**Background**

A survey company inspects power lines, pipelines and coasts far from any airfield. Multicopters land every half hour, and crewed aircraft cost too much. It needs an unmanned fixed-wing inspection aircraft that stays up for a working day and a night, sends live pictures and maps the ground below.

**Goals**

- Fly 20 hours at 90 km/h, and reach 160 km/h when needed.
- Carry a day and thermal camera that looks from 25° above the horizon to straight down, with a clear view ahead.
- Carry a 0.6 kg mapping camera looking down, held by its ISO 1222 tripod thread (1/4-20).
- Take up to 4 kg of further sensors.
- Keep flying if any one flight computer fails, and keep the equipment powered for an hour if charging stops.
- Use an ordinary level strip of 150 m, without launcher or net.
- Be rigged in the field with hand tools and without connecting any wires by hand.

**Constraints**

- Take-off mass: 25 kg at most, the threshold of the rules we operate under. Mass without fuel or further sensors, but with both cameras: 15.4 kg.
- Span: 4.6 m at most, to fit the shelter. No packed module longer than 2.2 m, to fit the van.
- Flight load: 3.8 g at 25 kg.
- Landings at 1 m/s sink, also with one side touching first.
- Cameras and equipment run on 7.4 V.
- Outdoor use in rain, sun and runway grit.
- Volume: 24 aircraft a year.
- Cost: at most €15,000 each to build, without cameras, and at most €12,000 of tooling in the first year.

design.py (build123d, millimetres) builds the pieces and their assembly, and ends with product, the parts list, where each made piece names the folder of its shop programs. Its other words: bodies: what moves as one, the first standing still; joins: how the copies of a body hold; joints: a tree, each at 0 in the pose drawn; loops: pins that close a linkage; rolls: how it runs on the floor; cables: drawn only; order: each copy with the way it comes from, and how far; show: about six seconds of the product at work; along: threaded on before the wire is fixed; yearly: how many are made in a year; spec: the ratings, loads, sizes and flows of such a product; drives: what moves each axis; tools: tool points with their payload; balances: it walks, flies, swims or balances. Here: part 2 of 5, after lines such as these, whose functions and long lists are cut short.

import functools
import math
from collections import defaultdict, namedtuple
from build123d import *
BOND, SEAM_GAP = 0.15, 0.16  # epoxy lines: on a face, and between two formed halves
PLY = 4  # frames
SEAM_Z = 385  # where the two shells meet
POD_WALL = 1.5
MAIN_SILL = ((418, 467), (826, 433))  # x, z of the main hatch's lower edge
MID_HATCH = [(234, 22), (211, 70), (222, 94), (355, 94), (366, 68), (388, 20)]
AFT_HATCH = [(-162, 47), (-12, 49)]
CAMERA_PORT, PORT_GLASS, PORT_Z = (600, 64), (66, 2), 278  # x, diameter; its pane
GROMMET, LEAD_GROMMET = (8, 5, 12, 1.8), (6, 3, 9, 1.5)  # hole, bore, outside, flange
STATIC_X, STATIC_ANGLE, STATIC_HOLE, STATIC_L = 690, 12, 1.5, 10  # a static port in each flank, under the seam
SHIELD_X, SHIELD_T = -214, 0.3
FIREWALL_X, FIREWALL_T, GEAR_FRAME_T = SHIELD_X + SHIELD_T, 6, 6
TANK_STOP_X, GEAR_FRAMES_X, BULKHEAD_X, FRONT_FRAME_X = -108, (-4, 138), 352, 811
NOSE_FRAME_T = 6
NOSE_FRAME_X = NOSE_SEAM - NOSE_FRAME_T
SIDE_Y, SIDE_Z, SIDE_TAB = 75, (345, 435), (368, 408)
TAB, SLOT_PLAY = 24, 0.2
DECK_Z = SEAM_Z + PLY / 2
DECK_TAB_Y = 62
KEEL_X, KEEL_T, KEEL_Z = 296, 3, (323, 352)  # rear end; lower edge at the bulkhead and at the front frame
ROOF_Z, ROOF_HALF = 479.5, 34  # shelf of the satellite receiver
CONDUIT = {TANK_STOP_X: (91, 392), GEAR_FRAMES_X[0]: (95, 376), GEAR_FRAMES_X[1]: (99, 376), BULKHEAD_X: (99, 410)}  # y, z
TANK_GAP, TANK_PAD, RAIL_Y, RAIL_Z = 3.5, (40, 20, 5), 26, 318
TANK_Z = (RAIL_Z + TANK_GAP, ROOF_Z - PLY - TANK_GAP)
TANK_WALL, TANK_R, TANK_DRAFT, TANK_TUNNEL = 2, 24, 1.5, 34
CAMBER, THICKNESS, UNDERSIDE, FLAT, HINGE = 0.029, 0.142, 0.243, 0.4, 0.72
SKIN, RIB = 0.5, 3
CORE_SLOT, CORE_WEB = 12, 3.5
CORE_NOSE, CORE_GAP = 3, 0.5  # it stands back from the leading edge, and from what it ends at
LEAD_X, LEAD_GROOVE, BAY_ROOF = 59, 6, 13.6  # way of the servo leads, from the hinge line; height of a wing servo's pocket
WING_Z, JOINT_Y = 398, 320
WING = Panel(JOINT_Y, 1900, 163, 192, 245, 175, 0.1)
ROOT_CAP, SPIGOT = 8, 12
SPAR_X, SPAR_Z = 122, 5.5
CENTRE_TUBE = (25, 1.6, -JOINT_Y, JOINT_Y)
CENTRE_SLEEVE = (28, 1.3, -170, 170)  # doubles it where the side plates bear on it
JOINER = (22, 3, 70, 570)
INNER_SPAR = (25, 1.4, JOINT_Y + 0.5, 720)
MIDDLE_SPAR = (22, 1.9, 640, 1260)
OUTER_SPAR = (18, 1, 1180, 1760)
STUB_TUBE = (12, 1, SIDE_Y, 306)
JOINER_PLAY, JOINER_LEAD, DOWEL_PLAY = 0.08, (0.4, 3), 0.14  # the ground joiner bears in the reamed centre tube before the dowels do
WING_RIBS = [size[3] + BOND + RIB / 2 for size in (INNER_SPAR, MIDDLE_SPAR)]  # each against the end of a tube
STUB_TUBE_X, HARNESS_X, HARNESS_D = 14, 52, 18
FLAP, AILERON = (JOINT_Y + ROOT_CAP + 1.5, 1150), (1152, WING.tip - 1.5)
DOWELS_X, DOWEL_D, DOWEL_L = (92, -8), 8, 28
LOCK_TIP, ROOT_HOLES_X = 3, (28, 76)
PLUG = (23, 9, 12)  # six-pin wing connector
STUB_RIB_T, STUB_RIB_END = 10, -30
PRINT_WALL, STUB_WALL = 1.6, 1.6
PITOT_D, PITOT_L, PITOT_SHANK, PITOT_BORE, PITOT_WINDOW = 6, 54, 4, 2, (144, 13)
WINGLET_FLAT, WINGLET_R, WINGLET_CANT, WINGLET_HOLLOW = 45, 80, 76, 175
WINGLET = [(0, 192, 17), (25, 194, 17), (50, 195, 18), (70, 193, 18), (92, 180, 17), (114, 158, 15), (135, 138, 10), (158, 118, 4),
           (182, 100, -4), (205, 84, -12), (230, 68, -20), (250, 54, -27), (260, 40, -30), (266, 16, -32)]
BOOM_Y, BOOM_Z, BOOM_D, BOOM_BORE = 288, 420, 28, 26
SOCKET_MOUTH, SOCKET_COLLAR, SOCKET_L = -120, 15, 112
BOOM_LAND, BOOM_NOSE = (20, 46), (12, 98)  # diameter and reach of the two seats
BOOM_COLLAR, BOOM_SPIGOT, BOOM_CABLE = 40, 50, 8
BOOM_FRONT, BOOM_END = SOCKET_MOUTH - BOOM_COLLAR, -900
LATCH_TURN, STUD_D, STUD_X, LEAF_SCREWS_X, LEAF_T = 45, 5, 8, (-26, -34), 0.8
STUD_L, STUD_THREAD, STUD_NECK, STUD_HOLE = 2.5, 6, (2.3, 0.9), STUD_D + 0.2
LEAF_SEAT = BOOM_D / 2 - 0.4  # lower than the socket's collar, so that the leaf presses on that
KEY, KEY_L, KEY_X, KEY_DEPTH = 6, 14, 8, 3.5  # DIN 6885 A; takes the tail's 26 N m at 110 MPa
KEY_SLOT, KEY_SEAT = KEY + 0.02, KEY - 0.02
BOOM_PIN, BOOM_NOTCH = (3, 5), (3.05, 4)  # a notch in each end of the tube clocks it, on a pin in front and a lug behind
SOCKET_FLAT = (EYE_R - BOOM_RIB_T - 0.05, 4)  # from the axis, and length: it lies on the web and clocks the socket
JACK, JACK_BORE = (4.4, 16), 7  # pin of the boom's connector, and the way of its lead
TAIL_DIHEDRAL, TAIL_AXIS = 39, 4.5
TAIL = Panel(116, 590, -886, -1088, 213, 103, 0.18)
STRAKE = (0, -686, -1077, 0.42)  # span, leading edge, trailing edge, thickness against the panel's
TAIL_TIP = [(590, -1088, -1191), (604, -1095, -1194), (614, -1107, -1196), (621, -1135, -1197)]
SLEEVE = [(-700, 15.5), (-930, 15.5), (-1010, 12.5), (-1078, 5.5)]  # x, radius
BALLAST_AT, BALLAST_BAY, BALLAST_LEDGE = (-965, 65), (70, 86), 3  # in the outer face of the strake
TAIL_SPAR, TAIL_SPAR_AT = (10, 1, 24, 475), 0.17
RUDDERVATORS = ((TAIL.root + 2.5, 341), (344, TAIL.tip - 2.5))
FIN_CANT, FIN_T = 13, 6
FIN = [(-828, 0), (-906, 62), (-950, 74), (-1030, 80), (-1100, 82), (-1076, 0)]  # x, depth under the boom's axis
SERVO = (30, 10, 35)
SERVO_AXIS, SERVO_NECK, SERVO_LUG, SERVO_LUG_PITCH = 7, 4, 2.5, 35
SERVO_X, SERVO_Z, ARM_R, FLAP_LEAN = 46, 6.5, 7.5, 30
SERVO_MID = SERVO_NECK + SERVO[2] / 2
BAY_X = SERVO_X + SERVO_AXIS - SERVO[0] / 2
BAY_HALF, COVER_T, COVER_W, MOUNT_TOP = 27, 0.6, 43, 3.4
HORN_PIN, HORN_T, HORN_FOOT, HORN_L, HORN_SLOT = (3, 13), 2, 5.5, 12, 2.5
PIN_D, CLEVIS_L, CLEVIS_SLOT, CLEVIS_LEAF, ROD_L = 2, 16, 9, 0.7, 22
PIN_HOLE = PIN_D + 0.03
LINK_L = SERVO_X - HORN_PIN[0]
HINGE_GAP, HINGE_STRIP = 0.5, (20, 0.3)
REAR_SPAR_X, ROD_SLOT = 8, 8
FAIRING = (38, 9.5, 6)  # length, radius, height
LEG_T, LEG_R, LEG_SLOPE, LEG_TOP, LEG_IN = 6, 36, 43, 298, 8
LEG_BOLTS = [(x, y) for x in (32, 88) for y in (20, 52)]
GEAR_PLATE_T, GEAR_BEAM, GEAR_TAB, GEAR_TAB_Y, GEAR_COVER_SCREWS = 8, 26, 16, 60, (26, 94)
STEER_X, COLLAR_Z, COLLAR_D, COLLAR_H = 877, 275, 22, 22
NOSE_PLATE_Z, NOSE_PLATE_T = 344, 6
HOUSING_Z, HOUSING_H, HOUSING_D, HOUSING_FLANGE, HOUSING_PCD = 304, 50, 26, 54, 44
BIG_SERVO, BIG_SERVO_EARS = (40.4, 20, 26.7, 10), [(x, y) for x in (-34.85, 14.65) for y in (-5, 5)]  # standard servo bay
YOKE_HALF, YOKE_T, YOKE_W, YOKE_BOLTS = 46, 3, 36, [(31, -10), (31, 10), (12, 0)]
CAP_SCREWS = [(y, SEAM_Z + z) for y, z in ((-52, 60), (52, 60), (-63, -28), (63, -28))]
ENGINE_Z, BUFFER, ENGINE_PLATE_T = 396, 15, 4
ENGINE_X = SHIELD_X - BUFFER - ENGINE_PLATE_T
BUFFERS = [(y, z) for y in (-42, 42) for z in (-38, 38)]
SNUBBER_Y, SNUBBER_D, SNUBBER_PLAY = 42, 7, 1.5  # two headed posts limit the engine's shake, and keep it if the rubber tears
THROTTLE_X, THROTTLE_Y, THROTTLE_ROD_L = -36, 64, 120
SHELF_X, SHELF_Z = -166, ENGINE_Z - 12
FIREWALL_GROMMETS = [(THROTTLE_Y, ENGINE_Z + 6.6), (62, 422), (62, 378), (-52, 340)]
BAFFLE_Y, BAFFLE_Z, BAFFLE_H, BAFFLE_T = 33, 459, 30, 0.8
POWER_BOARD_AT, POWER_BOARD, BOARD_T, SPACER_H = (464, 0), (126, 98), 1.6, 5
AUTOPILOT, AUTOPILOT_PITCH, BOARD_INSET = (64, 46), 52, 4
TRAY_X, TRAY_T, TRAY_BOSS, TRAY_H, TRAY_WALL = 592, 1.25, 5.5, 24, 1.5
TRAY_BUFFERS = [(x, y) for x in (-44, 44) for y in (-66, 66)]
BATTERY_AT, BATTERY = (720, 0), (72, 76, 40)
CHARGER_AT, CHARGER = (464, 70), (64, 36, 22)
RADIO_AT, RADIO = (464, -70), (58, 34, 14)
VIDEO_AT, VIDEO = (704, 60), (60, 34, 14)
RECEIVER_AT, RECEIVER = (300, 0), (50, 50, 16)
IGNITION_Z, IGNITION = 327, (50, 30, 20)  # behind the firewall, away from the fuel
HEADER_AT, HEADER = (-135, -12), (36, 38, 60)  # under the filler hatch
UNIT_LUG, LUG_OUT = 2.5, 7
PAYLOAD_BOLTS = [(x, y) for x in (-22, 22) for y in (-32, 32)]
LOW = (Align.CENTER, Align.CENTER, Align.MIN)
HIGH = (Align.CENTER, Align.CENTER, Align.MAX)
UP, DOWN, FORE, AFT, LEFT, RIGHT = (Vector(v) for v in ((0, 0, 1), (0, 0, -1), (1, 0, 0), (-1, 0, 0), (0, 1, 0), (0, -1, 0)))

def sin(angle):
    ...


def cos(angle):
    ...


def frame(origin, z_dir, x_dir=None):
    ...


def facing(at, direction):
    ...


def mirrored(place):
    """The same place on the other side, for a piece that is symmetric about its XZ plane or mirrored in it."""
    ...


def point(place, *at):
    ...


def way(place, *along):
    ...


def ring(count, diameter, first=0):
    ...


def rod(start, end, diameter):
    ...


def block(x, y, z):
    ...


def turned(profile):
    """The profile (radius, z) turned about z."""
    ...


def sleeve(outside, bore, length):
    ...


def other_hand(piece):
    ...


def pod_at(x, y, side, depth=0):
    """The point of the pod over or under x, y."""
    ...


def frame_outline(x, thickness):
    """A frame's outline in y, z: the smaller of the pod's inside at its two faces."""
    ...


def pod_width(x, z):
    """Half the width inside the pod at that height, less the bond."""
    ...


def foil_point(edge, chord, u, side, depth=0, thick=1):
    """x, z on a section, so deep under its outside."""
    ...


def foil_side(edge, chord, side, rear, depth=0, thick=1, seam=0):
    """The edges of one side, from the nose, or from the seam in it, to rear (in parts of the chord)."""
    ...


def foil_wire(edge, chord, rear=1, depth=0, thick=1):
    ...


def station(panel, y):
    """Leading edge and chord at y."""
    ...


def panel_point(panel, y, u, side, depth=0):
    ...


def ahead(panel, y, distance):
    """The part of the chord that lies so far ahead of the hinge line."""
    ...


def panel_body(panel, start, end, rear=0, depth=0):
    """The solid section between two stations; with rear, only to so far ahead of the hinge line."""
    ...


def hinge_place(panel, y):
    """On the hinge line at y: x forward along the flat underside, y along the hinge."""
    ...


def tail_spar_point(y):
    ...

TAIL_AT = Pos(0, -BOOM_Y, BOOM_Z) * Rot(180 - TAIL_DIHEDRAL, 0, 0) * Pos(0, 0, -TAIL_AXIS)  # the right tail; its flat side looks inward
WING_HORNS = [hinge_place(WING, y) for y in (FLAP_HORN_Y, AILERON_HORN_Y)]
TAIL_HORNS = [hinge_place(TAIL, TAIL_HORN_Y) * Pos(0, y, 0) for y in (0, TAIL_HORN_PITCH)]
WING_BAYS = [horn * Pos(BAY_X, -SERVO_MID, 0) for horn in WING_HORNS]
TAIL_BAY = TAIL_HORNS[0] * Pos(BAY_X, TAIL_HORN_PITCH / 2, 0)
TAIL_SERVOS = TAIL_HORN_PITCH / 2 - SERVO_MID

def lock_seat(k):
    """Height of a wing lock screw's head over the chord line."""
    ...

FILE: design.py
def make_joint_rib():
    with BuildPart() as part:
        add(Solid.extrude(Face(Pos(0, -STUB_RIB_T / 2, 0) * foil_wire(WING.root_edge, WING.root_chord)), LEFT * STUB_RIB_T))
        split(bisect_by=Plane.YZ.offset(STUB_RIB_END))
        with BuildSketch(Plane.XZ):
            with Locations((SPAR_X, SPAR_Z)):
                Circle(CENTRE_TUBE[0] / 2 + 0.05)
            with Locations(*[(x, SPAR_Z) for x in DOWELS_X]):
                Circle(DOWEL_D / 2)
            with Locations((HARNESS_X, SPAR_Z)):
                RectangleRounded(PLUG[0] + 0.2, PLUG[1] + 0.2, 3.1)
            with Locations((PITOT_WINDOW[0], 2)):
                Circle(PITOT_WINDOW[1] / 2)
            with Locations(*[(x, SPAR_Z + 1) for x in ROOT_HOLES_X]):
                Circle(8)
        extrude(amount=STUB_RIB_T, both=True, mode=Mode.SUBTRACT)
        for k, x in enumerate(DOWELS_X):
            add(rod((x, 0, SPAR_Z), (x, 0, 30), 3.2), mode=Mode.SUBTRACT)
            add(rod((x, 0, lock_seat(k)), (x, 0, 30), 6.5), mode=Mode.SUBTRACT)
        add(rod((PITOT_WINDOW[0], 0, 0), (WING.root_edge, 0, 0), PITOT_SHANK + 0.1), mode=Mode.SUBTRACT)
        add(rod((WING.root_edge - 2, 0, 0), (WING.root_edge + 1, 0, 0), PITOT_D + 0.5), mode=Mode.SUBTRACT)
    return part.part


# ---------------------------------------------------------------- wing and tail skins

def skin(panel, start, side):
    """One skin from the leading edge to the hinge line."""
    sections = []
    for y in (start + BOND, panel.tip - BOND):
        u = ahead(panel, y, HINGE_GAP)
        lean = (panel_point(panel, y, u, side, SKIN) - panel_point(panel, y, u, side)).X / station(panel, y)[1]
        outer, inner = (foil_side(*station(panel, y), side, rear, depth, seam=SEAM_GAP) for rear, depth in ((u, 0), (u + lean, SKIN)))
        ends = [Edge.make_line(outer[-1] @ 1, inner[-1] @ 1), Edge.make_line(inner[0] @ 0, outer[0] @ 0)]
        sections.append(Pos(0, y, 0) * Wire([*outer, ends[0], *inner[::-1], ends[1]]))
    return Solid.make_loft(sections, True)


def cover_size(spread):
    return COVER_W, 2 * (spread + BAY_HALF + 9)


def in_plan(places):
    """The places as seen along z."""
    return [Pos(place.position.X, place.position.Y) * Rot(0, 0, math.degrees(math.atan2(way(place, 1, 0, 0).Y, way(place, 1, 0, 0).X))) for place in places]


def bay_openings(bays, spread):
    with BuildSketch() as plan:
        with Locations(*in_plan(bays)):
            RectangleRounded(*(size + 1 for size in cover_size(spread)), 4)
    return plan.sketch


def rod_slots(horns, length):
    with BuildSketch() as plan:
        with Locations(*in_plan([horn * Pos(0, 0, HORN_PIN[1]) for horn in horns])):
            SlotOverall(2 * length, ROD_SLOT)
    return plan.sketch


def cut_skin(panel, start, side, openings):
    with BuildPart() as part:
        add(skin(panel, start, side))
        extrude(openings, amount=30, both=True, mode=Mode.SUBTRACT)
    return part.part


WING_SLOT, TAIL_SLOT = 26, 42


def make_wing_upper_skin_left():
    return cut_skin(WING, JOINT_Y + ROOT_CAP, 1, rod_slots(WING_HORNS, WING_SLOT))


def make_wing_upper_skin_right():
    return other_hand(make_wing_upper_skin_left())


def make_wing_lower_skin_left():
    return cut_skin(WING, JOINT_Y + ROOT_CAP, -1, bay_openings(WING_BAYS, 0))


def make_wing_lower_skin_right():
    return other_hand(make_wing_lower_skin_left())


def make_tail_outer_skin_right():
    return cut_skin(TAIL, TAIL.root, 1, rod_slots(TAIL_HORNS, TAIL_SLOT))


def make_tail_outer_skin_left():
    return other_hand(make_tail_outer_skin_right())


def make_tail_inner_skin_right():
    return cut_skin(TAIL, TAIL.root, -1, bay_openings([TAIL_BAY], TAIL_SERVOS))


def make_tail_inner_skin_left():
    return other_hand(make_tail_inner_skin_right())


def spigot(panel, start, end):
    """What reaches in between the skins, as far back as the rear spar."""
    return panel_body(panel, start, end, REAR_SPAR_X, SKIN + panel.bond + 0.1)


def make_root_cap_left():
    outer = JOINT_Y + ROOT_CAP
    with BuildPart() as part:
        add(panel_body(WING, JOINT_Y, outer))
        add(spigot(WING, outer - 1, outer + SPIGOT))
        with BuildSketch(Plane.XZ.offset(-JOINT_Y)):
            with Locations((SPAR_X, SPAR_Z)):
                Circle(INNER_SPAR[0] / 2 + BOND)
            with Locations(*[(x, SPAR_Z) for x in DOWELS_X]):
                Circle(DOWEL_D / 2 + 0.1)
            with Locations((HARNESS_X, SPAR_Z)):
                RectangleRounded(PLUG[0] + 0.3, PLUG[1] + 0.3, 3.1)
            with Locations(*[(x, SPAR_Z + 1) for x in ROOT_HOLES_X]):
                Circle(8)
        extrude(amount=-30, mode=Mode.SUBTRACT)
    return part.part


def make_root_cap_right():
    return other_hand(make_root_cap_left())


def winglet_place(run):
    angle = min(math.degrees(max(run - WINGLET_FLAT, 0) / WINGLET_R), WINGLET_CANT)
    straight = max(run - WINGLET_FLAT - WINGLET_R * math.radians(WINGLET_CANT), 0)
    return Pos(0, WING.tip + min(run, WINGLET_FLAT), WINGLET_R) * Rot(angle, 0, 0) * Pos(0, straight, -WINGLET_R)


def winglet_body(depth, rear):
    return Solid.make_loft([winglet_place(run) * foil_wire(edge, edge - end, rear, min(depth, (edge - end) / 70), 1 - run / 1200)
                            for run, edge, end in WINGLET])


@functools.cache
def make_winglet_left():
    with BuildPart() as room:
        add(Pos(-PRINT_WALL / 2, 0, 0) * winglet_body(PRINT_WALL, 0.87))
        split(bisect_by=Plane(winglet_place(WINGLET_HOLLOW) * facing((0, 0, 0), RIGHT)))
        split(bisect_by=Plane.XZ.offset(-WING.tip - 3), keep=Keep.BOTTOM)
        add(panel_body(WING, WING.tip - SPIGOT - 1, WING.tip + 5, 20, 3))
    with BuildPart() as part:
        add(winglet_body(0, 1))
        add(spigot(WING, WING.tip - SPIGOT, WING.tip + 1))
        add(room.part, mode=Mode.SUBTRACT)
    return part.part


def make_winglet_right():
    return other_hand(make_winglet_left())


def boom_sleeve(grow=0):
    """The round root of a tail, along x."""
    with BuildPart() as part:
        with BuildSketch():
            with BuildLine():
                rim = [(x, r + grow) for x, r in SLEEVE]
                Spline(*rim[1:], tangents=((-1, 0), (-1, -0.16)))
                Polyline(rim[-1], (rim[-1][0] - 3, 0), (rim[0][0], 0), *rim[:2])
            make_face()
        revolve(axis=Axis.X)
    return part.part


def strake_body(depth, rear):
    y, edge, end, thick = STRAKE
    return Solid.make_loft([Pos(0, y, 1) * foil_wire(edge, edge - end, rear, depth, thick),
                            Pos(0, TAIL.root, 0) * foil_wire(*station(TAIL, TAIL.root), rear, depth)], True)


def strake_point(x, y):
    """On the strake's outer face."""
    (_, edge, end, thick), f = STRAKE, y / TAIL.root
    u = (edge + f * (TAIL.root_edge - edge) - x) / ((1 - f) * (edge - end) + f * TAIL.root_chord)
    return Vector(x, y, (1 - f) * (foil_point(edge, edge - end, u, 1, 0, thick).Z + 1) + f * panel_point(TAIL, TAIL.root, u, 1).Z)


def ballast_screw_places():
    corners = [strake_point(x, y) for x, y in shifted(BALLAST_AT, board_holes(BALLAST_BAY))]
    return [facing(p, (strake_point(p.X + 1, p.Y) - p).cross(strake_point(p.X, p.Y + 1) - p).normalized()) for p in corners]


def ballast_prism(grow):
    with BuildPart() as part:
        with BuildSketch():
            with Locations(BALLAST_AT):
                RectangleRounded(*(size + 2 * grow for size in BALLAST_BAY), BOARD_INSET + grow)
        extrude(amount=40, both=True)
    return part.part


def ballast_seat(grow):
    """What lies over the ledge of the ballast bay."""
    with BuildPart() as part:
        add(ballast_prism(grow))
        split(bisect_by=Plane.XY.offset(TAIL_AXIS))
        add(Pos(0, 0, -PRINT_WALL) * strake_body(0, 1), mode=Mode.SUBTRACT)
    return part.part


def make_ballast_cover_right():
    with BuildPart() as part:
        add(ballast_seat(-0.3))
        add(strake_body(0, 1), mode=Mode.INTERSECT)
        with Locations(*ballast_screw_places()):
            Cylinder(1.25, 10, mode=Mode.SUBTRACT)
    return part.part


def make_ballast_cover_left():
    return other_hand(make_ballast_cover_right())


TAIL_CABLE_X = -975
TAIL_CABLE_WAY = [(TAIL_CABLE_X - 3, 0, TAIL_AXIS), (BALLAST_AT[0] - BALLAST_BAY[0] / 2 - 7, 22, TAIL_AXIS - 0.8)]  # behind the ballast bay


@functools.cache
def make_tail_root_right():
    foot, head = tail_spar_point(TAIL_SPAR[2]), tail_spar_point(TAIL.root + SPIGOT + 5)
    with BuildPart() as room:
        add(Pos(-PRINT_WALL, 0, 0) * strake_body(PRINT_WALL, 0.89))  # set back from the swept edge
        add(block((-1100, -600), (SLEEVE[0][1] + 0.5, TAIL.root - 2), (-50, 50)), mode=Mode.INTERSECT)
        with BuildSketch(Plane.XY.offset(TAIL_AXIS)):  # a solid band carries the spar down to the boom
            SlotArc(Edge.make_line(*[(p.X, p.Y) for p in (tail_spar_point(0), head)]), TAIL_SPAR[0] + 3.5)
        extrude(amount=30, both=True, mode=Mode.SUBTRACT)
        add(ballast_prism(1), mode=Mode.SUBTRACT)
    with BuildPart() as bay:
        add(ballast_prism(-BALLAST_LEDGE))
        add(Pos(0, 0, PRINT_WALL) * strake_body(0, 1), mode=Mode.INTERSECT)
        with Locations(*shifted(BALLAST_AT, board_holes(BALLAST_BAY))):
            Cylinder(BOARD_INSET, 80, mode=Mode.SUBTRACT)
    with BuildPart() as part:
        add(strake_body(0, 1))
        with Locations((0, 0, TAIL_AXIS)):
            add(boom_sleeve())
        add(spigot(TAIL, TAIL.root - 1, TAIL.root + SPIGOT))
        add(room.part, mode=Mode.SUBTRACT)
        add(bay.part, mode=Mode.SUBTRACT)
        add(ballast_seat(0), mode=Mode.SUBTRACT)
        with Locations(*ballast_screw_places()):
            Cylinder(0.85, 7.5, align=HIGH, mode=Mode.SUBTRACT)
        add(rod(foot, head, TAIL_SPAR[0] + 0.3), mode=Mode.SUBTRACT)
        with BuildSketch(Plane.XZ.offset(-TAIL.root + 5)):
            with Locations((TAIL_CABLE_X - 5, 6)):
                SlotOverall(76, 13)
            with Locations((TAIL.root_edge - 16, 2.5)):
                Circle(4)
        extrude(amount=-SPIGOT - 10, mode=Mode.SUBTRACT)
        add(rod((BOOM_END, 0, TAIL_AXIS), (STRAKE[1] + 1, 0, TAIL_AXIS), BOOM_D + 0.3), mode=Mode.SUBTRACT)
        add(rod((BOOM_END + 1, 0, TAIL_AXIS), (TAIL_CABLE_X - 8, 0, TAIL_AXIS), 22), mode=Mode.SUBTRACT)
        add(rod(*TAIL_CABLE_WAY, 6), mode=Mode.SUBTRACT)
        with Locations(TAIL_AT.inverse() * mirrored(BOOM_AT)):
            add(block((-BOOM_D / 2 - 0.5, 0.5 - BOOM_BORE / 2), (0.1 - BOOM_NOTCH[0] / 2, BOOM_NOTCH[0] / 2 - 0.1), (-1, BOOM_NOTCH[1] - 0.5)))
    return part.part


def make_tail_root_left():
    return other_hand(make_tail_root_right())


def make_tail_tip_right():
    with BuildPart() as part:
        add(Solid.make_loft([Pos(0, y, 0) * foil_wire(edge, edge - end) for y, edge, end in TAIL_TIP]))
        add(spigot(TAIL, TAIL.tip - SPIGOT, TAIL.tip + 0.5))
    return part.part


def make_tail_tip_left():
    return other_hand(make_tail_tip_right())


def make_ventral_fin():
    """Hangs along -z from the boom's axis."""
    with BuildPart() as part:
        with BuildSketch(Plane.XZ):
            with BuildLine():
                outline = [(x, -depth) for x, depth in FIN]
                Spline(*outline[1:5], tangents=((-0.78, -0.62), (-1, 0)))
                Polyline(*outline[4:], *outline[:2])
            make_face()
        extrude(amount=FIN_T, both=True)
        for depth, edge, end, t in ((-1, FIN[0][0] + 6, FIN[5][0] - 2, FIN_T / 2), (90, FIN[1][0] - 30, FIN[4][0] - 5, FIN_T / 4)):
            with BuildSketch(Plane.XY.offset(-depth)):
                with BuildLine():
                    for s in (1, -1):
                        Spline((edge, s * 0.6), (edge + (end - edge) * 0.3, s * t), (end, s * 0.7))
                    Line((edge, 0.6), (edge, -0.6))
                    Line((end, 0.7), (end, -0.7))
                make_face()
        loft(ruled=True, mode=Mode.INTERSECT)
        add(boom_sleeve(0.1), mode=Mode.SUBTRACT)
    return part.part


# ---------------------------------------------------------------- control surfaces

def surface_section(panel, y):
    """Corners of a control surface at y: hinge, top of the nose, middle and end of the nose's arc, trailing edge above and below."""
    at = panel_point(panel, y, HINGE, -1)
    fore = (panel_point(panel, y, FLAT, -1) - at).normalized()
    up = fore.cross(LEFT)
    r = (panel_point(panel, y, HINGE, 1) - at).length - SKIN - 0.8
    arc = [at + up * (r * cos(angle)) - fore * max(r * sin(angle), HINGE_GAP) for angle in (2, 15, 28)]
    return [at - fore * HINGE_GAP, *arc, panel_point(panel, y, 1, 1), panel_point(panel, y, 1, -1)]


def surface(panel, span, horn):
    """Lies on its flat side, its origin on the hinge line at its horn."""
    sections = []
    for y in span:
        corners = [point(horn.inverse(), corner) for corner in surface_section(panel, y)]
        end = Plane(corners[0], z_dir=(corners[5] - corners[0]).cross(UP))
        p = [corner.project_to_plane(end) for corner in corners]
        sections.append(Wire([Edge.make_line(*p[:2]), Edge.make_three_point_arc(*p[1:4]), Edge.make_line(*p[3:5]),
                              Edge.make_line(*p[4:]), Edge.make_line(p[5], p[0])]))
    with BuildPart() as part:
        add(Solid.make_loft(sections, True))
        with BuildSketch(Plane.XY.offset(HORN_FOOT)):
            SlotCenterToCenter(2 * HORN_L, HORN_SLOT)
        extrude(amount=20, mode=Mode.SUBTRACT)
    return part.part


def make_flap_left():
    return surface(WING, FLAP, WING_HORNS[0])


def make_flap_right():
    return other_hand(make_flap_left())


def make_aileron_left():
    return surface(WING, AILERON, WING_HORNS[1])


def make_aileron_right():
    return other_hand(make_aileron_left())


def make_lower_ruddervator_right():
    return surface(TAIL, RUDDERVATORS[0], TAIL_HORNS[0])


def make_lower_ruddervator_left():
    return other_hand(make_lower_ruddervator_right())


def make_upper_ruddervator_right():
    return surface(TAIL, RUDDERVATORS[1], TAIL_HORNS[1])


def make_upper_ruddervator_left():
    return other_hand(make_upper_ruddervator_right())


def hinge_strip(span):
    """Aramid tape, bonded under skin and surface."""
    with BuildPart() as part:
        Box(HINGE_STRIP[0], span[1] - span[0] - 8, HINGE_STRIP[1], align=HIGH)
    return part.part


def make_flap_hinge():
    return hinge_strip(FLAP)


def make_aileron_hinge():
    return hinge_strip(AILERON)


def make_ruddervator_hinge():
    return hinge_strip(RUDDERVATORS[0])


def make_horn():
    x, z = HORN_PIN
    with BuildPart() as part:
        with BuildSketch(Plane.XZ):
            Polygon((-HORN_L, HORN_FOOT), (-HINGE_GAP, HORN_FOOT), (x + 2.2, z - 1.4), (x - 0.9, z + 2.4), (-HORN_L, HORN_FOOT + 3), align=None)
            with Locations(HORN_PIN):
                Circle(2.6)
                Circle(PIN_HOLE / 2, mode=Mode.SUBTRACT)
        extrude(amount=HORN_T / 2, both=True)
    return part.part


def fairing_place(y):
    """On the upper skin over a horn."""
    a, b, mid = (panel_point(WING, y, ahead(WING, y, x), 1) for x in (1, FAIRING[0] - 5, FAIRING[0] / 2 - 2))
    normal = (b - a).cross(LEFT).normalized()
    return frame(a + normal * ((mid - a).dot(normal) + 0.03), normal, b - a)


def make_horn_fairing():
    length, radius, height = FAIRING
    with BuildPart() as part:
        with BuildSketch(Plane.XY.offset(height - radius)):
            with BuildLine():
                ThreePointArc((0, radius - 0.8), (length / 4, radius), (length, radius - height - 0.5))
                Polyline((length, radius - height - 0.5), (length, 0), (0, 0), (0, radius - 0.8))
            make_face()
        revolve(axis=Axis((0, 0, height - radius), FORE))
        split(bisect_by=Plane.XY)
        extrude(section(section_by=Plane.XY.offset(0.6), mode=Mode.PRIVATE), amount=height, both=True, mode=Mode.INTERSECT)  # a blunt rim
        add(block((-1, length / 2), (-3.2, 3.2), (-1, 3)), mode=Mode.SUBTRACT)
    return part.part


def servo_mount(spread):
    """Bonded inside the skin round a hatch; the servo's lugs screw up into its bridges."""
    width, length = cover_size(spread)
    seat = SERVO_Z + SERVO_LUG / 2
    lugs = [(s * SERVO_LUG_PITCH / 2, y) for s in (-1, 1) for y in sorted({-spread, spread})]
    with BuildPart() as part:
        with BuildSketch(Plane.XY.offset(COVER_T)):
            RectangleRounded(width + 8, length + 12, 4)
        extrude(amount=MOUNT_TOP - COVER_T)
        with Locations(*[(x + math.copysign(2, x), y, COVER_T) for x, y in lugs]):
            Box(11, 13, seat + 5.6 - COVER_T, align=LOW)
        with Locations(*[(0, s * (length / 2 - 4.5), COVER_T) for s in (-1, 1)]):
            Cylinder(3.5, 7, align=LOW)
            Cylinder(0.85, 7, align=LOW, mode=Mode.SUBTRACT)
        Box(SERVO[0] + 1, 2 * (spread + BAY_HALF), 30, mode=Mode.SUBTRACT)
        with Locations(*[(x, y, 0) for x, y in lugs]):
            Box(7, 7.6, seat, align=LOW, mode=Mode.SUBTRACT)
            Cylinder(0.85, 20, align=LOW, mode=Mode.SUBTRACT)
    return part.part


def servo_cover(spread):
    width, length = cover_size(spread)
    with BuildPart() as part:
        with BuildSketch():
            RectangleRounded(width, length, 3.5)
            with GridLocations(0, length - 9, 1, 2):
                Circle(1.25, mode=Mode.SUBTRACT)
        extrude(amount=COVER_T)
    return part.part


def make_wing_servo_mount():
    return servo_mount(0)


def make_tail_servo_mount():
    return servo_mount(TAIL_SERVOS)


def make_wing_servo_cover():
    return servo_cover(0)


def make_tail_servo_cover():
    return servo_cover(TAIL_SERVOS)


# ---------------------------------------------------------------- booms

SOCKET_AT = frame((SOCKET_MOUTH, BOOM_Y, BOOM_Z), FORE, (0, sin(LATCH_TURN), cos(LATCH_TURN)))  # z into the socket, x to the latch
BOOM_AT = SOCKET_AT * Pos(0, 0, BOOM_END - SOCKET_MOUTH)
PLUG_SEAT = SOCKET_L - SOCKET_FLAT[1] - 1
BOOM_PIN_Z = -BOOM_COLLAR - BOOM_NOTCH[1] / 2


def socket_outside():
    body, nose = BOOM_LAND[0] / 2 + 2.5, BOOM_NOSE[0] / 2 + 2
    return [(body, SOCKET_COLLAR - 1), (body, BOOM_LAND[1] + 6), (nose, BOOM_LAND[1] + 14), (nose, SOCKET_L)]


def make_boom_socket():
    land, nose, collar = BOOM_LAND[0] / 2, BOOM_NOSE[0] / 2, BOOM_D / 2
    outside, (flat, length) = socket_outside(), SOCKET_FLAT
    with BuildPart() as part:
        add(turned([(land + 0.5, 0), (collar - 0.5, 0), (collar, 0.5), (collar, SOCKET_COLLAR), (outside[0][0], SOCKET_COLLAR), *outside[1:3],
                    (outside[3][0], SOCKET_L - 0.5), (outside[3][0] - 0.5, SOCKET_L), (JACK_BORE / 2, SOCKET_L), (JACK_BORE / 2, PLUG_SEAT),
                    (nose - 0.15, PLUG_SEAT), (nose - 0.15, PLUG_SEAT - 0.6), (nose, PLUG_SEAT - 0.6), (nose, BOOM_LAND[1] + 5.25),
                    (land - 0.25, BOOM_LAND[1] + 3), (land - 0.25, BOOM_LAND[1] + 2), (land, BOOM_LAND[1] + 2), (land, 0.5)]))
        add(rod((0, 0, STUD_X), (BOOM_D, 0, STUD_X), STUD_HOLE), mode=Mode.SUBTRACT)
        with BuildSketch(Plane.YZ):
            SlotOverall(2 * KEY_X + KEY_L + 1, KEY_SLOT, rotation=90)
        extrude(amount=-BOOM_D, mode=Mode.SUBTRACT)
        with Locations(*[Rot(0, 0, s * (90 - LATCH_TURN)) for s in (-1, 1)]):  # one flat for each side of the aircraft
            add(block((flat, collar), (-collar, collar), (SOCKET_L - length - 0.1, SOCKET_L)), mode=Mode.SUBTRACT)
    return part.part


def make_boom_end():
    land, nose, collar, glued = BOOM_LAND[0] / 2 - 0.025, BOOM_NOSE[0] / 2 - 0.025, BOOM_D / 2, BOOM_BORE / 2 - 0.1
    end = -BOOM_COLLAR - BOOM_SPIGOT
    with BuildPart() as part:
        add(turned([(BOOM_CABLE / 2, BOOM_NOSE[1]), (nose - 0.8, BOOM_NOSE[1]), (nose, BOOM_NOSE[1] - 0.8), (nose, BOOM_LAND[1] + 4),
                    (land, BOOM_LAND[1]), (land, 0), (collar, 0), (collar, -BOOM_COLLAR), (glued, -BOOM_COLLAR), (glued, end + 0.8),
                    (glued - 0.8, end), (11, end), (11, -BOOM_COLLAR - 4), (9, -BOOM_COLLAR - 2), (9, -15), (BOOM_CABLE / 2, -12)]))
        with BuildSketch(Plane.YZ.offset(KEY_DEPTH - BOOM_LAND[0] / 2)):
            with Locations((0, KEY_X)):
                SlotOverall(KEY_L, KEY_SEAT, rotation=90)
        extrude(amount=-KEY, mode=Mode.SUBTRACT)
        add(rod((0, 0, BOOM_PIN_Z), (-BOOM_D, 0, BOOM_PIN_Z), BOOM_PIN[0] - 0.03), mode=Mode.SUBTRACT)
        add(block((LEAF_SEAT, BOOM_D), (-collar, collar), (-BOOM_COLLAR, 0)), mode=Mode.SUBTRACT)
        for z in LEAF_SCREWS_X:
            add(rod((0, 0, z), (BOOM_D, 0, z), 3), mode=Mode.SUBTRACT)
    return part.part


def make_latch_leaf():
    """A spring that holds the stud down in the socket's collar; lifted 3 mm by the stud's nut to fit or draw the boom."""
    with BuildPart() as part:
        with BuildSketch():
            with Locations(((STUD_X + LEAF_SCREWS_X[1]) / 2 + 0.5, 0)):
                SlotCenterToCenter(STUD_X - LEAF_SCREWS_X[1] + 3, 8)
            with Locations(*[(x, 0) for x in (STUD_X, *LEAF_SCREWS_X)]):
                Circle(1.6, mode=Mode.SUBTRACT)
        extrude(amount=LEAF_T)
    return part.part


def make_latch_stud():
    r, neck, relief = STUD_D / 2, STUD_NECK[0] / 2, STUD_NECK[1]
    return turned([(0, -STUD_L), (r - 0.3, -STUD_L), (r, 0.3 - STUD_L), (r, 0), (neck, 0), (neck, relief), (1.5, relief), (1.5, STUD_THREAD - 0.4),
                   (1.1, STUD_THREAD), (0, STUD_THREAD)])


def make_boom():
    length, (width, depth) = BOOM_FRONT - BOOM_END, BOOM_NOTCH
    with BuildPart() as part:
        add(sleeve(BOOM_D, BOOM_BORE, length))
        with Locations((-BOOM_D / 2, 0, 0), (-BOOM_D / 2, 0, length)):
            Box(BOOM_D / 2, width, 2 * depth, mode=Mode.SUBTRACT)
    return part.part


def make_boom_key():
    with BuildPart() as part:
        with BuildSketch():
            SlotOverall(KEY_L, KEY)
        extrude(amount=KEY)
    return part.part


def make_pitot_probe():
    r, shank = PITOT_D / 2, PITOT_SHANK / 2
    return turned([(PITOT_BORE / 2, -12), (shank - 0.4, -12), (shank, -11.6), (shank, 0), (r, 0), (r, PITOT_L - 8), (PITOT_BORE / 2 + 0.6, PITOT_L),
                   (PITOT_BORE / 2, PITOT_L)])


# ---------------------------------------------------------------- wing and tail structure

def tube(size):
    outside, wall, start, end = size
    return sleeve(outside, outside - 2 * wall, end - start)


def make_centre_tube():
    (outside, wall, start, end), r = CENTRE_TUBE, JOINER[0] / 2
    half = [(outside / 2 - wall, JOINER[2] - 2), (r, JOINER[2] - 2), (r, end - 0.5), (r + 0.5, end), (outside / 2, end)]
    return turned([*[(x, z - start) for x, z in half], *[(x, -z - start) for x, z in half[::-1]]])


def make_centre_sleeve():
    return tube(CENTRE_SLEEVE)


def make_stub_tube():
    return tube(STUB_TUBE)


def joiner_outside():
    r, length, (less, run) = (JOINER[0] - JOINER_PLAY) / 2, JOINER[3] - JOINER[2], JOINER_LEAD
    return [(r - less, 0), (r, run), (r, length - run), (r - less, length)]


def make_wing_joiner():
    bore = JOINER[0] / 2 - JOINER[1]
    return turned([(bore, 0), *joiner_outside(), (bore, JOINER[3] - JOINER[2])])


def make_inner_spar():
    return tube(INNER_SPAR)


def make_middle_spar():
    return tube(MIDDLE_SPAR)


def make_outer_spar():
    return tube(OUTER_SPAR)


TAIL_SPAR_L = round((tail_spar_point(TAIL_SPAR[3]) - tail_spar_point(TAIL_SPAR[2])).length)


def make_tail_spar():
    return tube((*TAIL_SPAR[:2], 0, TAIL_SPAR_L))


def make_wing_dowel():
    r = (DOWEL_D - DOWEL_PLAY) / 2
    with BuildPart() as part:
        add(turned([(0, 0), (r - 0.8, 0), (r, 0.8), (r, DOWEL_L - 0.5), (r - 0.5, DOWEL_L), (0, DOWEL_L)]))
        add(rod((-5, 0, STUB_RIB_T / 2), (5, 0, STUB_RIB_T / 2), 3), mode=Mode.SUBTRACT)
    return part.part


def wing_rib(y, spar):
    """In the wing's XZ plane; it ends at the rear spar."""
    edge, chord = station(WING, y)
    spar_face = hinge_place(WING, y) * Pos(REAR_SPAR_X + RIB + 0.05, 0, 0)
    sweep, lean = way(spar_face, 0, 1, 0), way(spar_face, 0, 0, 1)
    rear = spar_face.position + sweep * ((y - spar_face.position.Y) / sweep.Y) + FORE * abs(sweep.X / sweep.Y) * RIB / 2
    front, back = SPAR_X - spar[0] / 2 - 4, rear.X + 6
    with BuildPart() as part:
        with BuildSketch(Plane.XZ):
            for at, mode in ((y - RIB / 2, Mode.ADD), (y + RIB / 2, Mode.INTERSECT)):
                add(Plane.XZ.to_local_coords(Face(foil_wire(*station(WING, at), HINGE, SKIN + WING.bond))), mode=mode)
            with Locations((rear.X, rear.Z)):
                Rectangle(60, 80, -math.degrees(math.atan2(lean.X, lean.Z)), (Align.MAX, Align.CENTER), Mode.SUBTRACT)
            with Locations((edge, 0)):
                Rectangle(2 * CORE_NOSE, 20, mode=Mode.SUBTRACT)
            with Locations((SPAR_X, SPAR_Z)):
                Circle(spar[0] / 2 + 0.1, mode=Mode.SUBTRACT)
            with Locations(((front + back) / 2, chord * 0.028)):  # way of the servo leads
                SlotOverall(front - back, chord * 0.05, mode=Mode.SUBTRACT)
        extrude(amount=RIB / 2, both=True)
    return part.part


def make_wing_rib_a():
    return wing_rib(WING_RIBS[0], MIDDLE_SPAR)


def make_wing_rib_b():
    return wing_rib(WING_RIBS[1], OUTER_SPAR)


# A core lies on its flat side, its origin on the hinge line at a horn. spar: diameter and both ends; groove: height, and the y at which it ends
Core = namedtuple("Core", "panel span horn spar groove bay spread")


def wing_core(start, end, horn, spar, groove_end, bay=None):
    return Core(WING, (start, end), horn, (spar[0], *[Vector(SPAR_X, y, SPAR_Z) for y in (start - 30, min(end + 30, OUTER_SPAR[3] + 2))]), (17, groove_end), bay, 0)


CORES = {"inner": wing_core(JOINT_Y + ROOT_CAP + SPIGOT, WING_RIBS[0] - RIB / 2, WING_HORNS[0], INNER_SPAR, 0),
         "middle": wing_core(WING_RIBS[0] + RIB / 2, WING_RIBS[1] - RIB / 2, WING_HORNS[0], MIDDLE_SPAR, 400, WING_BAYS[0]),
         "outer": wing_core(WING_RIBS[1] + RIB / 2, WING.tip - SPIGOT, WING_HORNS[1], OUTER_SPAR, -2 * SERVO_MID, WING_BAYS[1]),
         "tail": Core(TAIL, (TAIL.root + SPIGOT, TAIL.tip - SPIGOT), TAIL_HORNS[0], (TAIL_SPAR[0], tail_spar_point(TAIL.root - 20), tail_spar_point(TAIL_SPAR[3] + 2)),
                      (12, 0), TAIL_BAY, TAIL_SERVOS)}


def core_plan(core):
    corners = []
    for y in (core.span[0] + CORE_GAP, core.span[1] - CORE_GAP):
        nose, rear = (point(core.horn.inverse(), panel_point(core.panel, y, u, -1, depth)) for u, depth in ((0, CORE_NOSE), (HINGE, 0)))
        back = rear + (nose - rear) * ((REAR_SPAR_X + RIB + BOND) / (nose.X - rear.X))
        corners.append([(p.X, p.Y) for p in (back, nose)])
    return Face(Wire.make_polygon([*corners[0], *corners[1][::-1]]))


def core_pocket(core):
    """Room for the servo mount, open toward the rear spar."""
    width, length = cover_size(core.spread)
    with BuildSketch() as plan:
        with Locations((BAY_X - 10, point(core.horn.inverse(), core.bay.position).Y)):
            RectangleRounded(width + 30, length + 14, 5)
    return plan.face()

def core_rod_slot():
    with BuildSketch() as plan:
        with Locations((SERVO_X / 2, 0)):
            SlotOverall(SERVO_X + 26, ROD_SLOT)
    return plan.face()


def core_slots(core):
    """Both ends of each slot: one row behind the spar, and one ahead of it where the nose has room."""
    home, (d, start, end), pitch, slots = core.horn.inverse(), core.spar, CORE_SLOT + CORE_WEB, []
    count, inset = int((core.span[1] - core.span[0] - CORE_WEB - 2) / pitch), CORE_SLOT / 2 + CORE_WEB
    keep = core_pocket(core) if core.bay else None
    for k in range(count):
        y = sum(core.span) / 2 + (k - (count - 1) / 2) * pitch
        spar = start.X + (end.X - start.X) * (y - start.Y) / (end.Y - start.Y)
        hinge, nose = (panel_point(core.panel, y, u, -1).X for u in (HINGE, 0))
        for rear, front in ((hinge + REAR_SPAR_X + RIB + inset, spar - d / 2 - inset), (spar + d / 2 + inset, nose - CORE_NOSE - inset - 3)):
            ends = [Vector(*tuple(point(home, x, y, 0))[:2]) for x in range(math.ceil(rear), math.floor(front) + 1)]
            ends = [at for at in ends if not keep or keep.distance_to(at) > inset]
            if len(ends) > 2:
                slots.append((ends[0], ends[-1]))
    return slots


def foam_core(core):
    home, (d, start, end), (height, groove_end) = core.horn.inverse(), core.spar, core.groove
    r, start, end = d / 2 + BOND, point(home, start), point(home, end)
    with BuildPart() as channel:
        with Locations(frame(start, end - start, (end - start).cross(UP))):
            add(block((-r, r), (-r, 50), (-r, (end - start).length + r)))
        fillet(channel.edges(), r - 0.02)
    with BuildPart() as part:
        add(Solid.make_loft([home * Pos(0, y, 0) * foil_wire(*station(core.panel, y), HINGE, SKIN + core.panel.bond)
                             for y in (core.span[0] - 5, core.span[1] + 5)], True))
        extrude(core_plan(core), amount=60, both=True, mode=Mode.INTERSECT)
        add(channel.part, mode=Mode.SUBTRACT)
        with BuildSketch():
            SlotCenterPoint((LEAD_X, groove_end - 400), (LEAD_X, groove_end), LEAD_GROOVE)
        extrude(amount=height, both=True, mode=Mode.SUBTRACT)
        if core.bay:
            extrude(core_pocket(core), amount=BAY_ROOF if core.panel is WING else 30, both=True, mode=Mode.SUBTRACT)
        if core.bay and core.panel is WING:
            extrude(core_rod_slot(), amount=40, both=True, mode=Mode.SUBTRACT)
        with BuildSketch(Plane.XY.offset(-1)):
            add([SlotCenterPoint((rear + front) / 2, front, CORE_SLOT, mode=Mode.PRIVATE) for rear, front in core_slots(core)])
        extrude(amount=40, mode=Mode.SUBTRACT)
    return part.part


@functools.cache
def make_inner_core_left():
    return foam_core(CORES["inner"])


def make_inner_core_right():
    return other_hand(make_inner_core_left())


@functools.cache
def make_middle_core_left():
    return foam_core(CORES["middle"])


def make_middle_core_right():
    return other_hand(make_middle_core_left())


@functools.cache
def make_outer_core_left():
    return foam_core(CORES["outer"])


def make_outer_core_right():
    return other_hand(make_outer_core_left())


@functools.cache
def make_tail_core_right():
    return foam_core(CORES["tail"])


def make_tail_core_left():
    return other_hand(make_tail_core_right())


def rear_spar_place(horn):
    return horn * Pos(REAR_SPAR_X + RIB / 2, 0, 0) * Rot(0, 0, 90)


def rear_spar(panel, start, end, horns):
    """Its x runs along the hinge line from the first horn; notched for the pushrods."""
    home = horns[0].inverse()
    tops = [point(home, panel_point(panel, y, ahead(panel, y, REAR_SPAR_X), 1, SKIN)) for y in (start, end)]
    with BuildPart() as part:
        with BuildSketch(Plane.XZ):
            Polygon((tops[0].Y, SKIN + 0.1), (tops[1].Y, SKIN + 0.1), (tops[1].Y, tops[1].Z), (tops[0].Y, tops[0].Z), align=None)
            with Locations(*[(point(home, horn.position).Y, HORN_PIN[1] + 4) for horn in horns]):
                RectangleRounded(ROD_SLOT, 20, 2, mode=Mode.SUBTRACT)
        extrude(amount=RIB / 2, both=True)
    return part.part


def make_wing_rear_spar():
    return rear_spar(WING, JOINT_Y + ROOT_CAP + SPIGOT + 1, WING.tip - SPIGOT - 1, WING_HORNS)


def make_tail_rear_spar():
    return rear_spar(TAIL, TAIL.root + SPIGOT + 1, TAIL.tip - SPIGOT - 2, TAIL_HORNS)


# ---------------------------------------------------------------- the pod's frame

GEAR_PLATE_Z = LEG_TOP + GEAR_PLATE_T / 2
NOSE_TAB_Y = 26


def pod_frame(x, thickness, windows=(), holes=()):
    """A frame between x and x + thickness. windows: y, z, width, height, corner; holes: y, z, diameter; both on either side."""
    with BuildPart() as part:
        with BuildSketch(Plane.YZ.offset(x)):
            add(frame_outline(x, thickness))
            for y, z, width, height, corner in windows:
                with Locations(*{(-y, z), (y, z)}):
                    RectangleRounded(width, height, corner, mode=Mode.SUBTRACT) if corner else Rectangle(width, height, mode=Mode.SUBTRACT)
            for y, z, diameter in holes:
                with Locations(*{(-y, z), (y, z)}):
                    Circle(diameter / 2, mode=Mode.SUBTRACT)
        extrude(amount=thickness)
    return part.part


def side_slot(span, width=PLY):
    return SIDE_Y + width / 2, sum(span) / 2, width + SLOT_PLAY, span[1] - span[0] + SLOT_PLAY, 0


def tab_slot(y, z, thickness):
    return y, z, TAB + SLOT_PLAY, thickness + SLOT_PLAY, 0


def ledge_notch(x, y, d):
    """Where a ledge crosses a frame."""
    return y, pod_at(x, y, 1).Z, d


def keel_slot(low):
    return SIDE_Y + PLY + KEEL_T / 2, (low + DECK_Z - PLY) / 2, KEEL_T + SLOT_PLAY, DECK_Z - PLY - low + SLOT_PLAY, 0


BAFFLE_SCREWS = [(BAFFLE_Y + 11, BAFFLE_Z + z) for z in (-8, 8)]
MOUNT_BOLTS = [(y, ENGINE_Z + z) for y, z in (*BUFFERS, (-SNUBBER_Y, 0), (SNUBBER_Y, 0))]


def firewall_layer(x, thickness, slots, pilot):
    screws = [*BAFFLE_SCREWS, (IGNITION[0] / 2 + LUG_OUT, IGNITION_Z)]
    with BuildPart() as part:
        add(pod_frame(x, thickness, slots, [*[(y, z, 4.5) for y, z in MOUNT_BOLTS if y > 0], *[(y, z, pilot) for y, z in screws]]))
        add([rod((x, y, z), (x + thickness, y, z), GROMMET[0]) for y, z in FIREWALL_GROMMETS], mode=Mode.SUBTRACT)
    return part.part


def make_firewall():
    return firewall_layer(FIREWALL_X, FIREWALL_T, [side_slot(SIDE_TAB)], 2.1)


def make_fire_shield():
    return firewall_layer(SHIELD_X, SHIELD_T, [], 3.2)


def make_tank_stop():
    windows = [side_slot(SIDE_Z), (0, 344, 110, 74, 24), (0, 446, 110, 76, 24), (*CONDUIT[TANK_STOP_X], 13, 32, 6)]
    return pod_frame(TANK_STOP_X, PLY, windows, [ledge_notch(TANK_STOP_X, AFT_HATCH[0][1] + 3, 32)])


def gear_frame(x, *more):
    """A landing on one wheel puts 700 N on each of the gear plate's tabs, and 4 MPa of shear on the plywood over it."""
    tank = (0, sum(TANK_Z) / 2, 2 * SIDE_Y + 0.2, TANK_Z[1] - TANK_Z[0] + 2 * TANK_GAP, TANK_R)
    tab = (GEAR_TAB_Y, GEAR_PLATE_Z, GEAR_TAB + SLOT_PLAY, GEAR_PLATE_T + SLOT_PLAY, 0)
    return pod_frame(x, GEAR_FRAME_T, [side_slot(SIDE_Z), tank, tab, tab_slot(RAIL_Y, RAIL_Z - PLY / 2, PLY), tab_slot(0, ROOF_Z - PLY / 2, PLY),
                                       (*CONDUIT[x], 18, 30, 8), *more])


def make_rear_gear_frame():
    return gear_frame(GEAR_FRAMES_X[0], (0, 502, 100, 26, 12), (0, 293, 64, 18, 8), (94, 424, 14, 44, 6.5))


def make_front_gear_frame():
    return gear_frame(GEAR_FRAMES_X[1], (0, 508, 124, 36, 17), (0, 288, 70, 28, 13), (96, 440, 16, 44, 7.5))


def make_bulkhead():
    windows = [side_slot(SIDE_TAB), keel_slot(KEEL_Z[0]), tab_slot(DECK_TAB_Y / 2, SEAM_Z, PLY), tab_slot(0, ROOF_Z - PLY / 2, PLY),
               tab_slot(RAIL_Y, RAIL_Z - PLY / 2, PLY), (*CONDUIT[BULKHEAD_X], 22, 34, 10), (101, 352, 20, 44, 9),
               (0, 349, 136, 44, 20), (0, 289, 110, 30, 14), (0, 433, 130, 66, 20), (0, 510, 120, 42, 20)]
    return pod_frame(BULKHEAD_X, PLY, windows, [ledge_notch(BULKHEAD_X, MID_HATCH[3][1] - 2, 46)])


def make_front_frame():
    plate_z, sill_z = NOSE_PLATE_Z - NOSE_PLATE_T / 2, MAIN_SILL[1][1] + 1
    windows = [tab_slot(DECK_TAB_Y, SEAM_Z, PLY), tab_slot(NOSE_TAB_Y, plate_z, NOSE_PLATE_T), keel_slot(KEEL_Z[1] + 10),
               (0, 436, 120, 78, 30), (0, 363, 140, 22, 10), (0, 316, 70, 22, 10)]
    return pod_frame(FRONT_FRAME_X, PLY, windows, [(pod_width(FRONT_FRAME_X, sill_z) + POD_WALL, sill_z + 3, 35)])


def make_keel():
    """Laps the side plate and stands under the deck: with it, it carries the nose past the hatches at 14 MPa in a hard landing."""
    top, (rear, front) = DECK_Z - PLY, KEEL_Z
    with BuildPart() as part:
        with BuildSketch(Plane.XZ):
            Polygon((KEEL_X, top), (KEEL_X, SIDE_Z[0]), (BULKHEAD_X - 20, rear), (BULKHEAD_X + 60, rear), (FRONT_FRAME_X, front), (FRONT_FRAME_X, front + 10),
                    (FRONT_FRAME_X + PLY, front + 10), (FRONT_FRAME_X + PLY, top), align=None)
            for x, height in ((420, 28), (500, 24), (580, 19), (660, 15)):
                with Locations((x, top - 14 - height / 2)):
                    SlotOverall(60, height, mode=Mode.SUBTRACT)
        extrude(amount=KEEL_T / 2, both=True)
    return part.part


RAIL_X = (GEAR_FRAMES_X[0] - TANK_PAD[0] / 2, BULKHEAD_X + PLY)


def make_tank_rail():
    with BuildPart() as part:
        add(block(RAIL_X, (-TAB / 2, TAB / 2), (-PLY, 0)))
        with BuildSketch():
            with Locations(*[(x, 0) for x in (70, 232)]):
                SlotOverall(90, 10)
        extrude(amount=-PLY, mode=Mode.SUBTRACT)
    return part.part


def make_tank_pad():
    with BuildPart() as part:
        with BuildSketch():
            RectangleRounded(*TANK_PAD[:2], 2)
        extrude(amount=TANK_PAD[2])
    return part.part


def make_nose_frame():
    holes = [*[(y, SEAM_Z + z, 4.5) for y, z in YOKE_BOLTS], *[(y, z, 3.2) for y, z in CAP_SCREWS[1::2]]]
    return pod_frame(NOSE_FRAME_X, NOSE_FRAME_T, [tab_slot(NOSE_TAB_Y, NOSE_PLATE_Z - NOSE_PLATE_T / 2, NOSE_PLATE_T), (0, 436, 76, 50, 20)], holes)


SHELF_MID = (SHELF_X + TANK_STOP_X) / 2


def make_side_plate():
    """Carries the wing tubes and ties firewall, gear frames and bulkhead."""
    rear, (low, high), (tab_low, tab_high) = FIREWALL_X + FIREWALL_T, SIDE_Z, SIDE_TAB
    with BuildPart() as part:
        with BuildSketch(Plane.XZ):
            Polygon((FIREWALL_X, tab_low), (rear, tab_low), (rear, low + 14), (TANK_STOP_X - 10, low), (BULKHEAD_X, low), (BULKHEAD_X, tab_low),
                    (BULKHEAD_X + PLY, tab_low), (BULKHEAD_X + PLY, tab_high), (BULKHEAD_X, tab_high), (BULKHEAD_X, high), (TANK_STOP_X - 10, high),
                    (rear, high - 11), (rear, tab_high), (FIREWALL_X, tab_high), align=None)
            for x, size in ((SPAR_X, CENTRE_SLEEVE), (STUB_TUBE_X, STUB_TUBE)):
                with Locations((x, WING_Z + SPAR_Z)):
                    Circle(size[0] / 2 + 0.1, mode=Mode.SUBTRACT)
            with Locations(*[(x, (low + high) / 2) for x in (-56, 62, 195, 290)]):
                SlotOverall(64, 44, mode=Mode.SUBTRACT)
            with Locations((SHELF_MID, SHELF_Z - PLY / 2)):
                Rectangle(TAB + SLOT_PLAY, PLY + SLOT_PLAY, mode=Mode.SUBTRACT)
            with Locations((SHELF_MID - 11, SHELF_Z + 22)):
                SlotOverall(56, 22, mode=Mode.SUBTRACT)
            with Locations((SHELF_MID, SHELF_Z - 17)):
                SlotOverall(40, 12, mode=Mode.SUBTRACT)
        extrude(amount=PLY / 2, both=True)
    return part.part


def lug_holes(at, size):
    """A boxed unit has a lug at each end of its length."""
    return [(at[0] + s * (size[0] / 2 + LUG_OUT), at[1]) for s in (-1, 1)]


def across(at, size):
    return [(at[0], at[1] + s * (size[0] / 2 + LUG_OUT)) for s in (-1, 1)]


def board_holes(size):
    return [(sx * (size[0] / 2 - BOARD_INSET), sy * (size[1] / 2 - BOARD_INSET)) for sx in (-1, 1) for sy in (-1, 1)]


def shifted(at, points):
    return [(at[0] + x, at[1] + y) for x, y in points]


THROTTLE_SERVO_X = ENGINE_X + THROTTLE_X + LINK_L - ROD_L + THROTTLE_ROD_L
THROTTLE_BAY = (THROTTLE_SERVO_X + SERVO_AXIS - SERVO[0] / 2, THROTTLE_Y - SERVO_MID)
CRADLE = (BATTERY[0] + 5, BATTERY[1] + 5, BATTERY[2] + 2)


def make_engine_shelf():
    with BuildPart() as part:
        with BuildSketch(Plane.XY.offset(SHELF_Z)):
            with Locations((SHELF_MID, 0)):
                Rectangle(TANK_STOP_X - SHELF_X, 2 * SIDE_Y)
                Rectangle(TAB, 2 * (SIDE_Y + PLY))
            with Locations(*across(HEADER_AT, HEADER)):
                Circle(2, mode=Mode.SUBTRACT)
            with Locations((SHELF_MID, -57)):
                SlotOverall(42, 20, mode=Mode.SUBTRACT)
        extrude(amount=-PLY)
    return part.part


def make_throttle_servo_bracket():
    top = ENGINE_Z - SERVO_LUG / 2 - SHELF_Z
    with BuildPart() as part:
        Box(SERVO_LUG_PITCH + 10, 16, top, align=LOW)
        with Locations((0, 0, 3)):
            Box(SERVO[0] + 0.6, 16, top, align=LOW, mode=Mode.SUBTRACT)
        with Locations(*[(s * SERVO_LUG_PITCH / 2, 0, top) for s in (-1, 1)]):
            Hole(0.85, 7)
    return part.part


def make_receiver_shelf():
    """Its tongue reaches back over the tank."""
    start = RECEIVER_AT[0] - RECEIVER[0] / 2 - 2 * LUG_OUT
    with BuildPart() as part:
        with BuildSketch(Plane.XY.offset(ROOF_Z)):
            with Locations(((start + BULKHEAD_X) / 2, 0)):
                Rectangle(BULKHEAD_X - start, 2 * ROOF_HALF)
            with Locations(((GEAR_FRAMES_X[0] + BULKHEAD_X + PLY) / 2, 0)):
                Rectangle(BULKHEAD_X + PLY - GEAR_FRAMES_X[0], TAB)
            with Locations(*lug_holes(RECEIVER_AT, RECEIVER)):
                Circle(2, mode=Mode.SUBTRACT)
        extrude(amount=-PLY)
    return part.part


def plate_outline(start, end, z):
    """A level plate from flank to flank, its lower or upper face at z."""
    xs = [start + (end - start) * k / 6 for k in range(7)]
    with BuildSketch() as plan:
        with BuildLine():
            left, right = (Spline(*[(x, s * pod_width(x, z)) for x in xs]) for s in (1, -1))
            Line(left @ 0, right @ 0)
            Line(left @ 1, right @ 1)
        make_face()
    return plan.face()


DECK_WINDOWS = [(POWER_BOARD_AT[0], 0, 100, 104), (382, 0, 26, 130), (CAMERA_PORT[0], 0, 50, 40), (542, 0, 24, 90), (BATTERY_AT[0], 0, 52, 56), (788, 0, 26, 110),
                (656, 0, 22, 90), (400, 99, 64, 22), (490, 98, 90, 20), (590, 96, 80, 16), (STATIC_X - 10, 91, 50, 12),
                (VIDEO_AT[0], VIDEO_AT[1], 50, 22)]  # x, y, length, width


def make_deck():
    """Backs the seam between the shells; avionics above it, payload below."""
    start = BULKHEAD_X + PLY
    pilots = [*shifted(POWER_BOARD_AT, board_holes(POWER_BOARD)), *lug_holes(CHARGER_AT, CHARGER), *lug_holes(RADIO_AT, RADIO),
              *lug_holes(VIDEO_AT, VIDEO), *lug_holes(BATTERY_AT, CRADLE), *shifted((TRAY_X, 0), TRAY_BUFFERS)]
    with BuildPart() as part:
        with BuildSketch(Plane.XY.offset(DECK_Z)):
            add(plate_outline(start, FRONT_FRAME_X, DECK_Z))
            with Locations(*[(x, s * y) for x, y in ((start, DECK_TAB_Y / 2), (FRONT_FRAME_X, DECK_TAB_Y)) for s in (-1, 1)]):
                Rectangle(2 * PLY, TAB)
            with Locations(*pilots):
                Circle(1.7, mode=Mode.SUBTRACT)
            with Locations(*shifted((CAMERA_PORT[0], 0), PAYLOAD_BOLTS)):
                Circle(2.25, mode=Mode.SUBTRACT)
            for x, y, length, width in DECK_WINDOWS:
                with Locations(*{(x, -y), (x, y)}):
                    RectangleRounded(length, width, min(length, width, 26) / 2 - 1, mode=Mode.SUBTRACT)
        extrude(amount=-PLY)
    return part.part


STEER_SERVO_AT = Pos(STEER_X - LINK_L, 0, NOSE_PLATE_Z) * Rot(0, 0, -90)


def make_nose_gear_plate():
    start = FRONT_FRAME_X + PLY
    with BuildPart() as part:
        with BuildSketch(Plane.XY.offset(NOSE_PLATE_Z)):
            add(plate_outline(start, NOSE_FRAME_X, NOSE_PLATE_Z - NOSE_PLATE_T))
            for x, length in ((start, PLY), (NOSE_FRAME_X, NOSE_FRAME_T)):
                with Locations((x, NOSE_TAB_Y), (x, -NOSE_TAB_Y)):
                    Rectangle(2 * length, TAB)
            with Locations((STEER_X, 0)):
                Circle(HOUSING_D / 2 + 0.1, mode=Mode.SUBTRACT)
                with Locations(*ring(4, HOUSING_PCD, 45)):
                    Circle(2.25, mode=Mode.SUBTRACT)
            with Locations(Pos(0, 0, -NOSE_PLATE_Z) * STEER_SERVO_AT):
                with Locations((-BIG_SERVO[0] / 4, 0)):
                    Rectangle(BIG_SERVO[0] + 0.6, BIG_SERVO[1] + 0.6, mode=Mode.SUBTRACT)
                with Locations(*BIG_SERVO_EARS):
                    Circle(1.05, mode=Mode.SUBTRACT)
            with Locations((STEER_X - LINK_L, -36)):
                Circle(7, mode=Mode.SUBTRACT)
        extrude(amount=-NOSE_PLATE_T)
    return part.part


def make_gear_plate():
    """Two beams join the legs; two rails, wide apart, carry them into the frames."""
    start, end = GEAR_FRAMES_X[0], GEAR_FRAMES_X[1] + GEAR_FRAME_T
    beams, inside = sorted({x for x, _ in LEG_BOLTS}), GEAR_TAB_Y - GEAR_TAB / 2
    with BuildPart() as part:
        with BuildSketch(Plane.XY.offset(LEG_TOP)) as plan:
            with Locations(*[((start + end) / 2, s * GEAR_TAB_Y) for s in (-1, 1)]):
                Rectangle(end - start, GEAR_TAB)
            with Locations(*[(x, 0) for x in beams]):
                Rectangle(GEAR_BEAM, 2 * GEAR_TAB_Y)
            fillet([corner for corner in plan.vertices() if abs(abs(corner.Y) - inside) < 0.1 and start < corner.X < end], 8)
            with Locations(*[(x, s * y) for x, y in LEG_BOLTS for s in (-1, 1)]):
                Circle(2.5, mode=Mode.SUBTRACT)
            with Locations(*[(x, 0) for x in GEAR_COVER_SCREWS]):
                Circle(2, mode=Mode.SUBTRACT)
        extrude(amount=GEAR_PLATE_T)
    return part.part
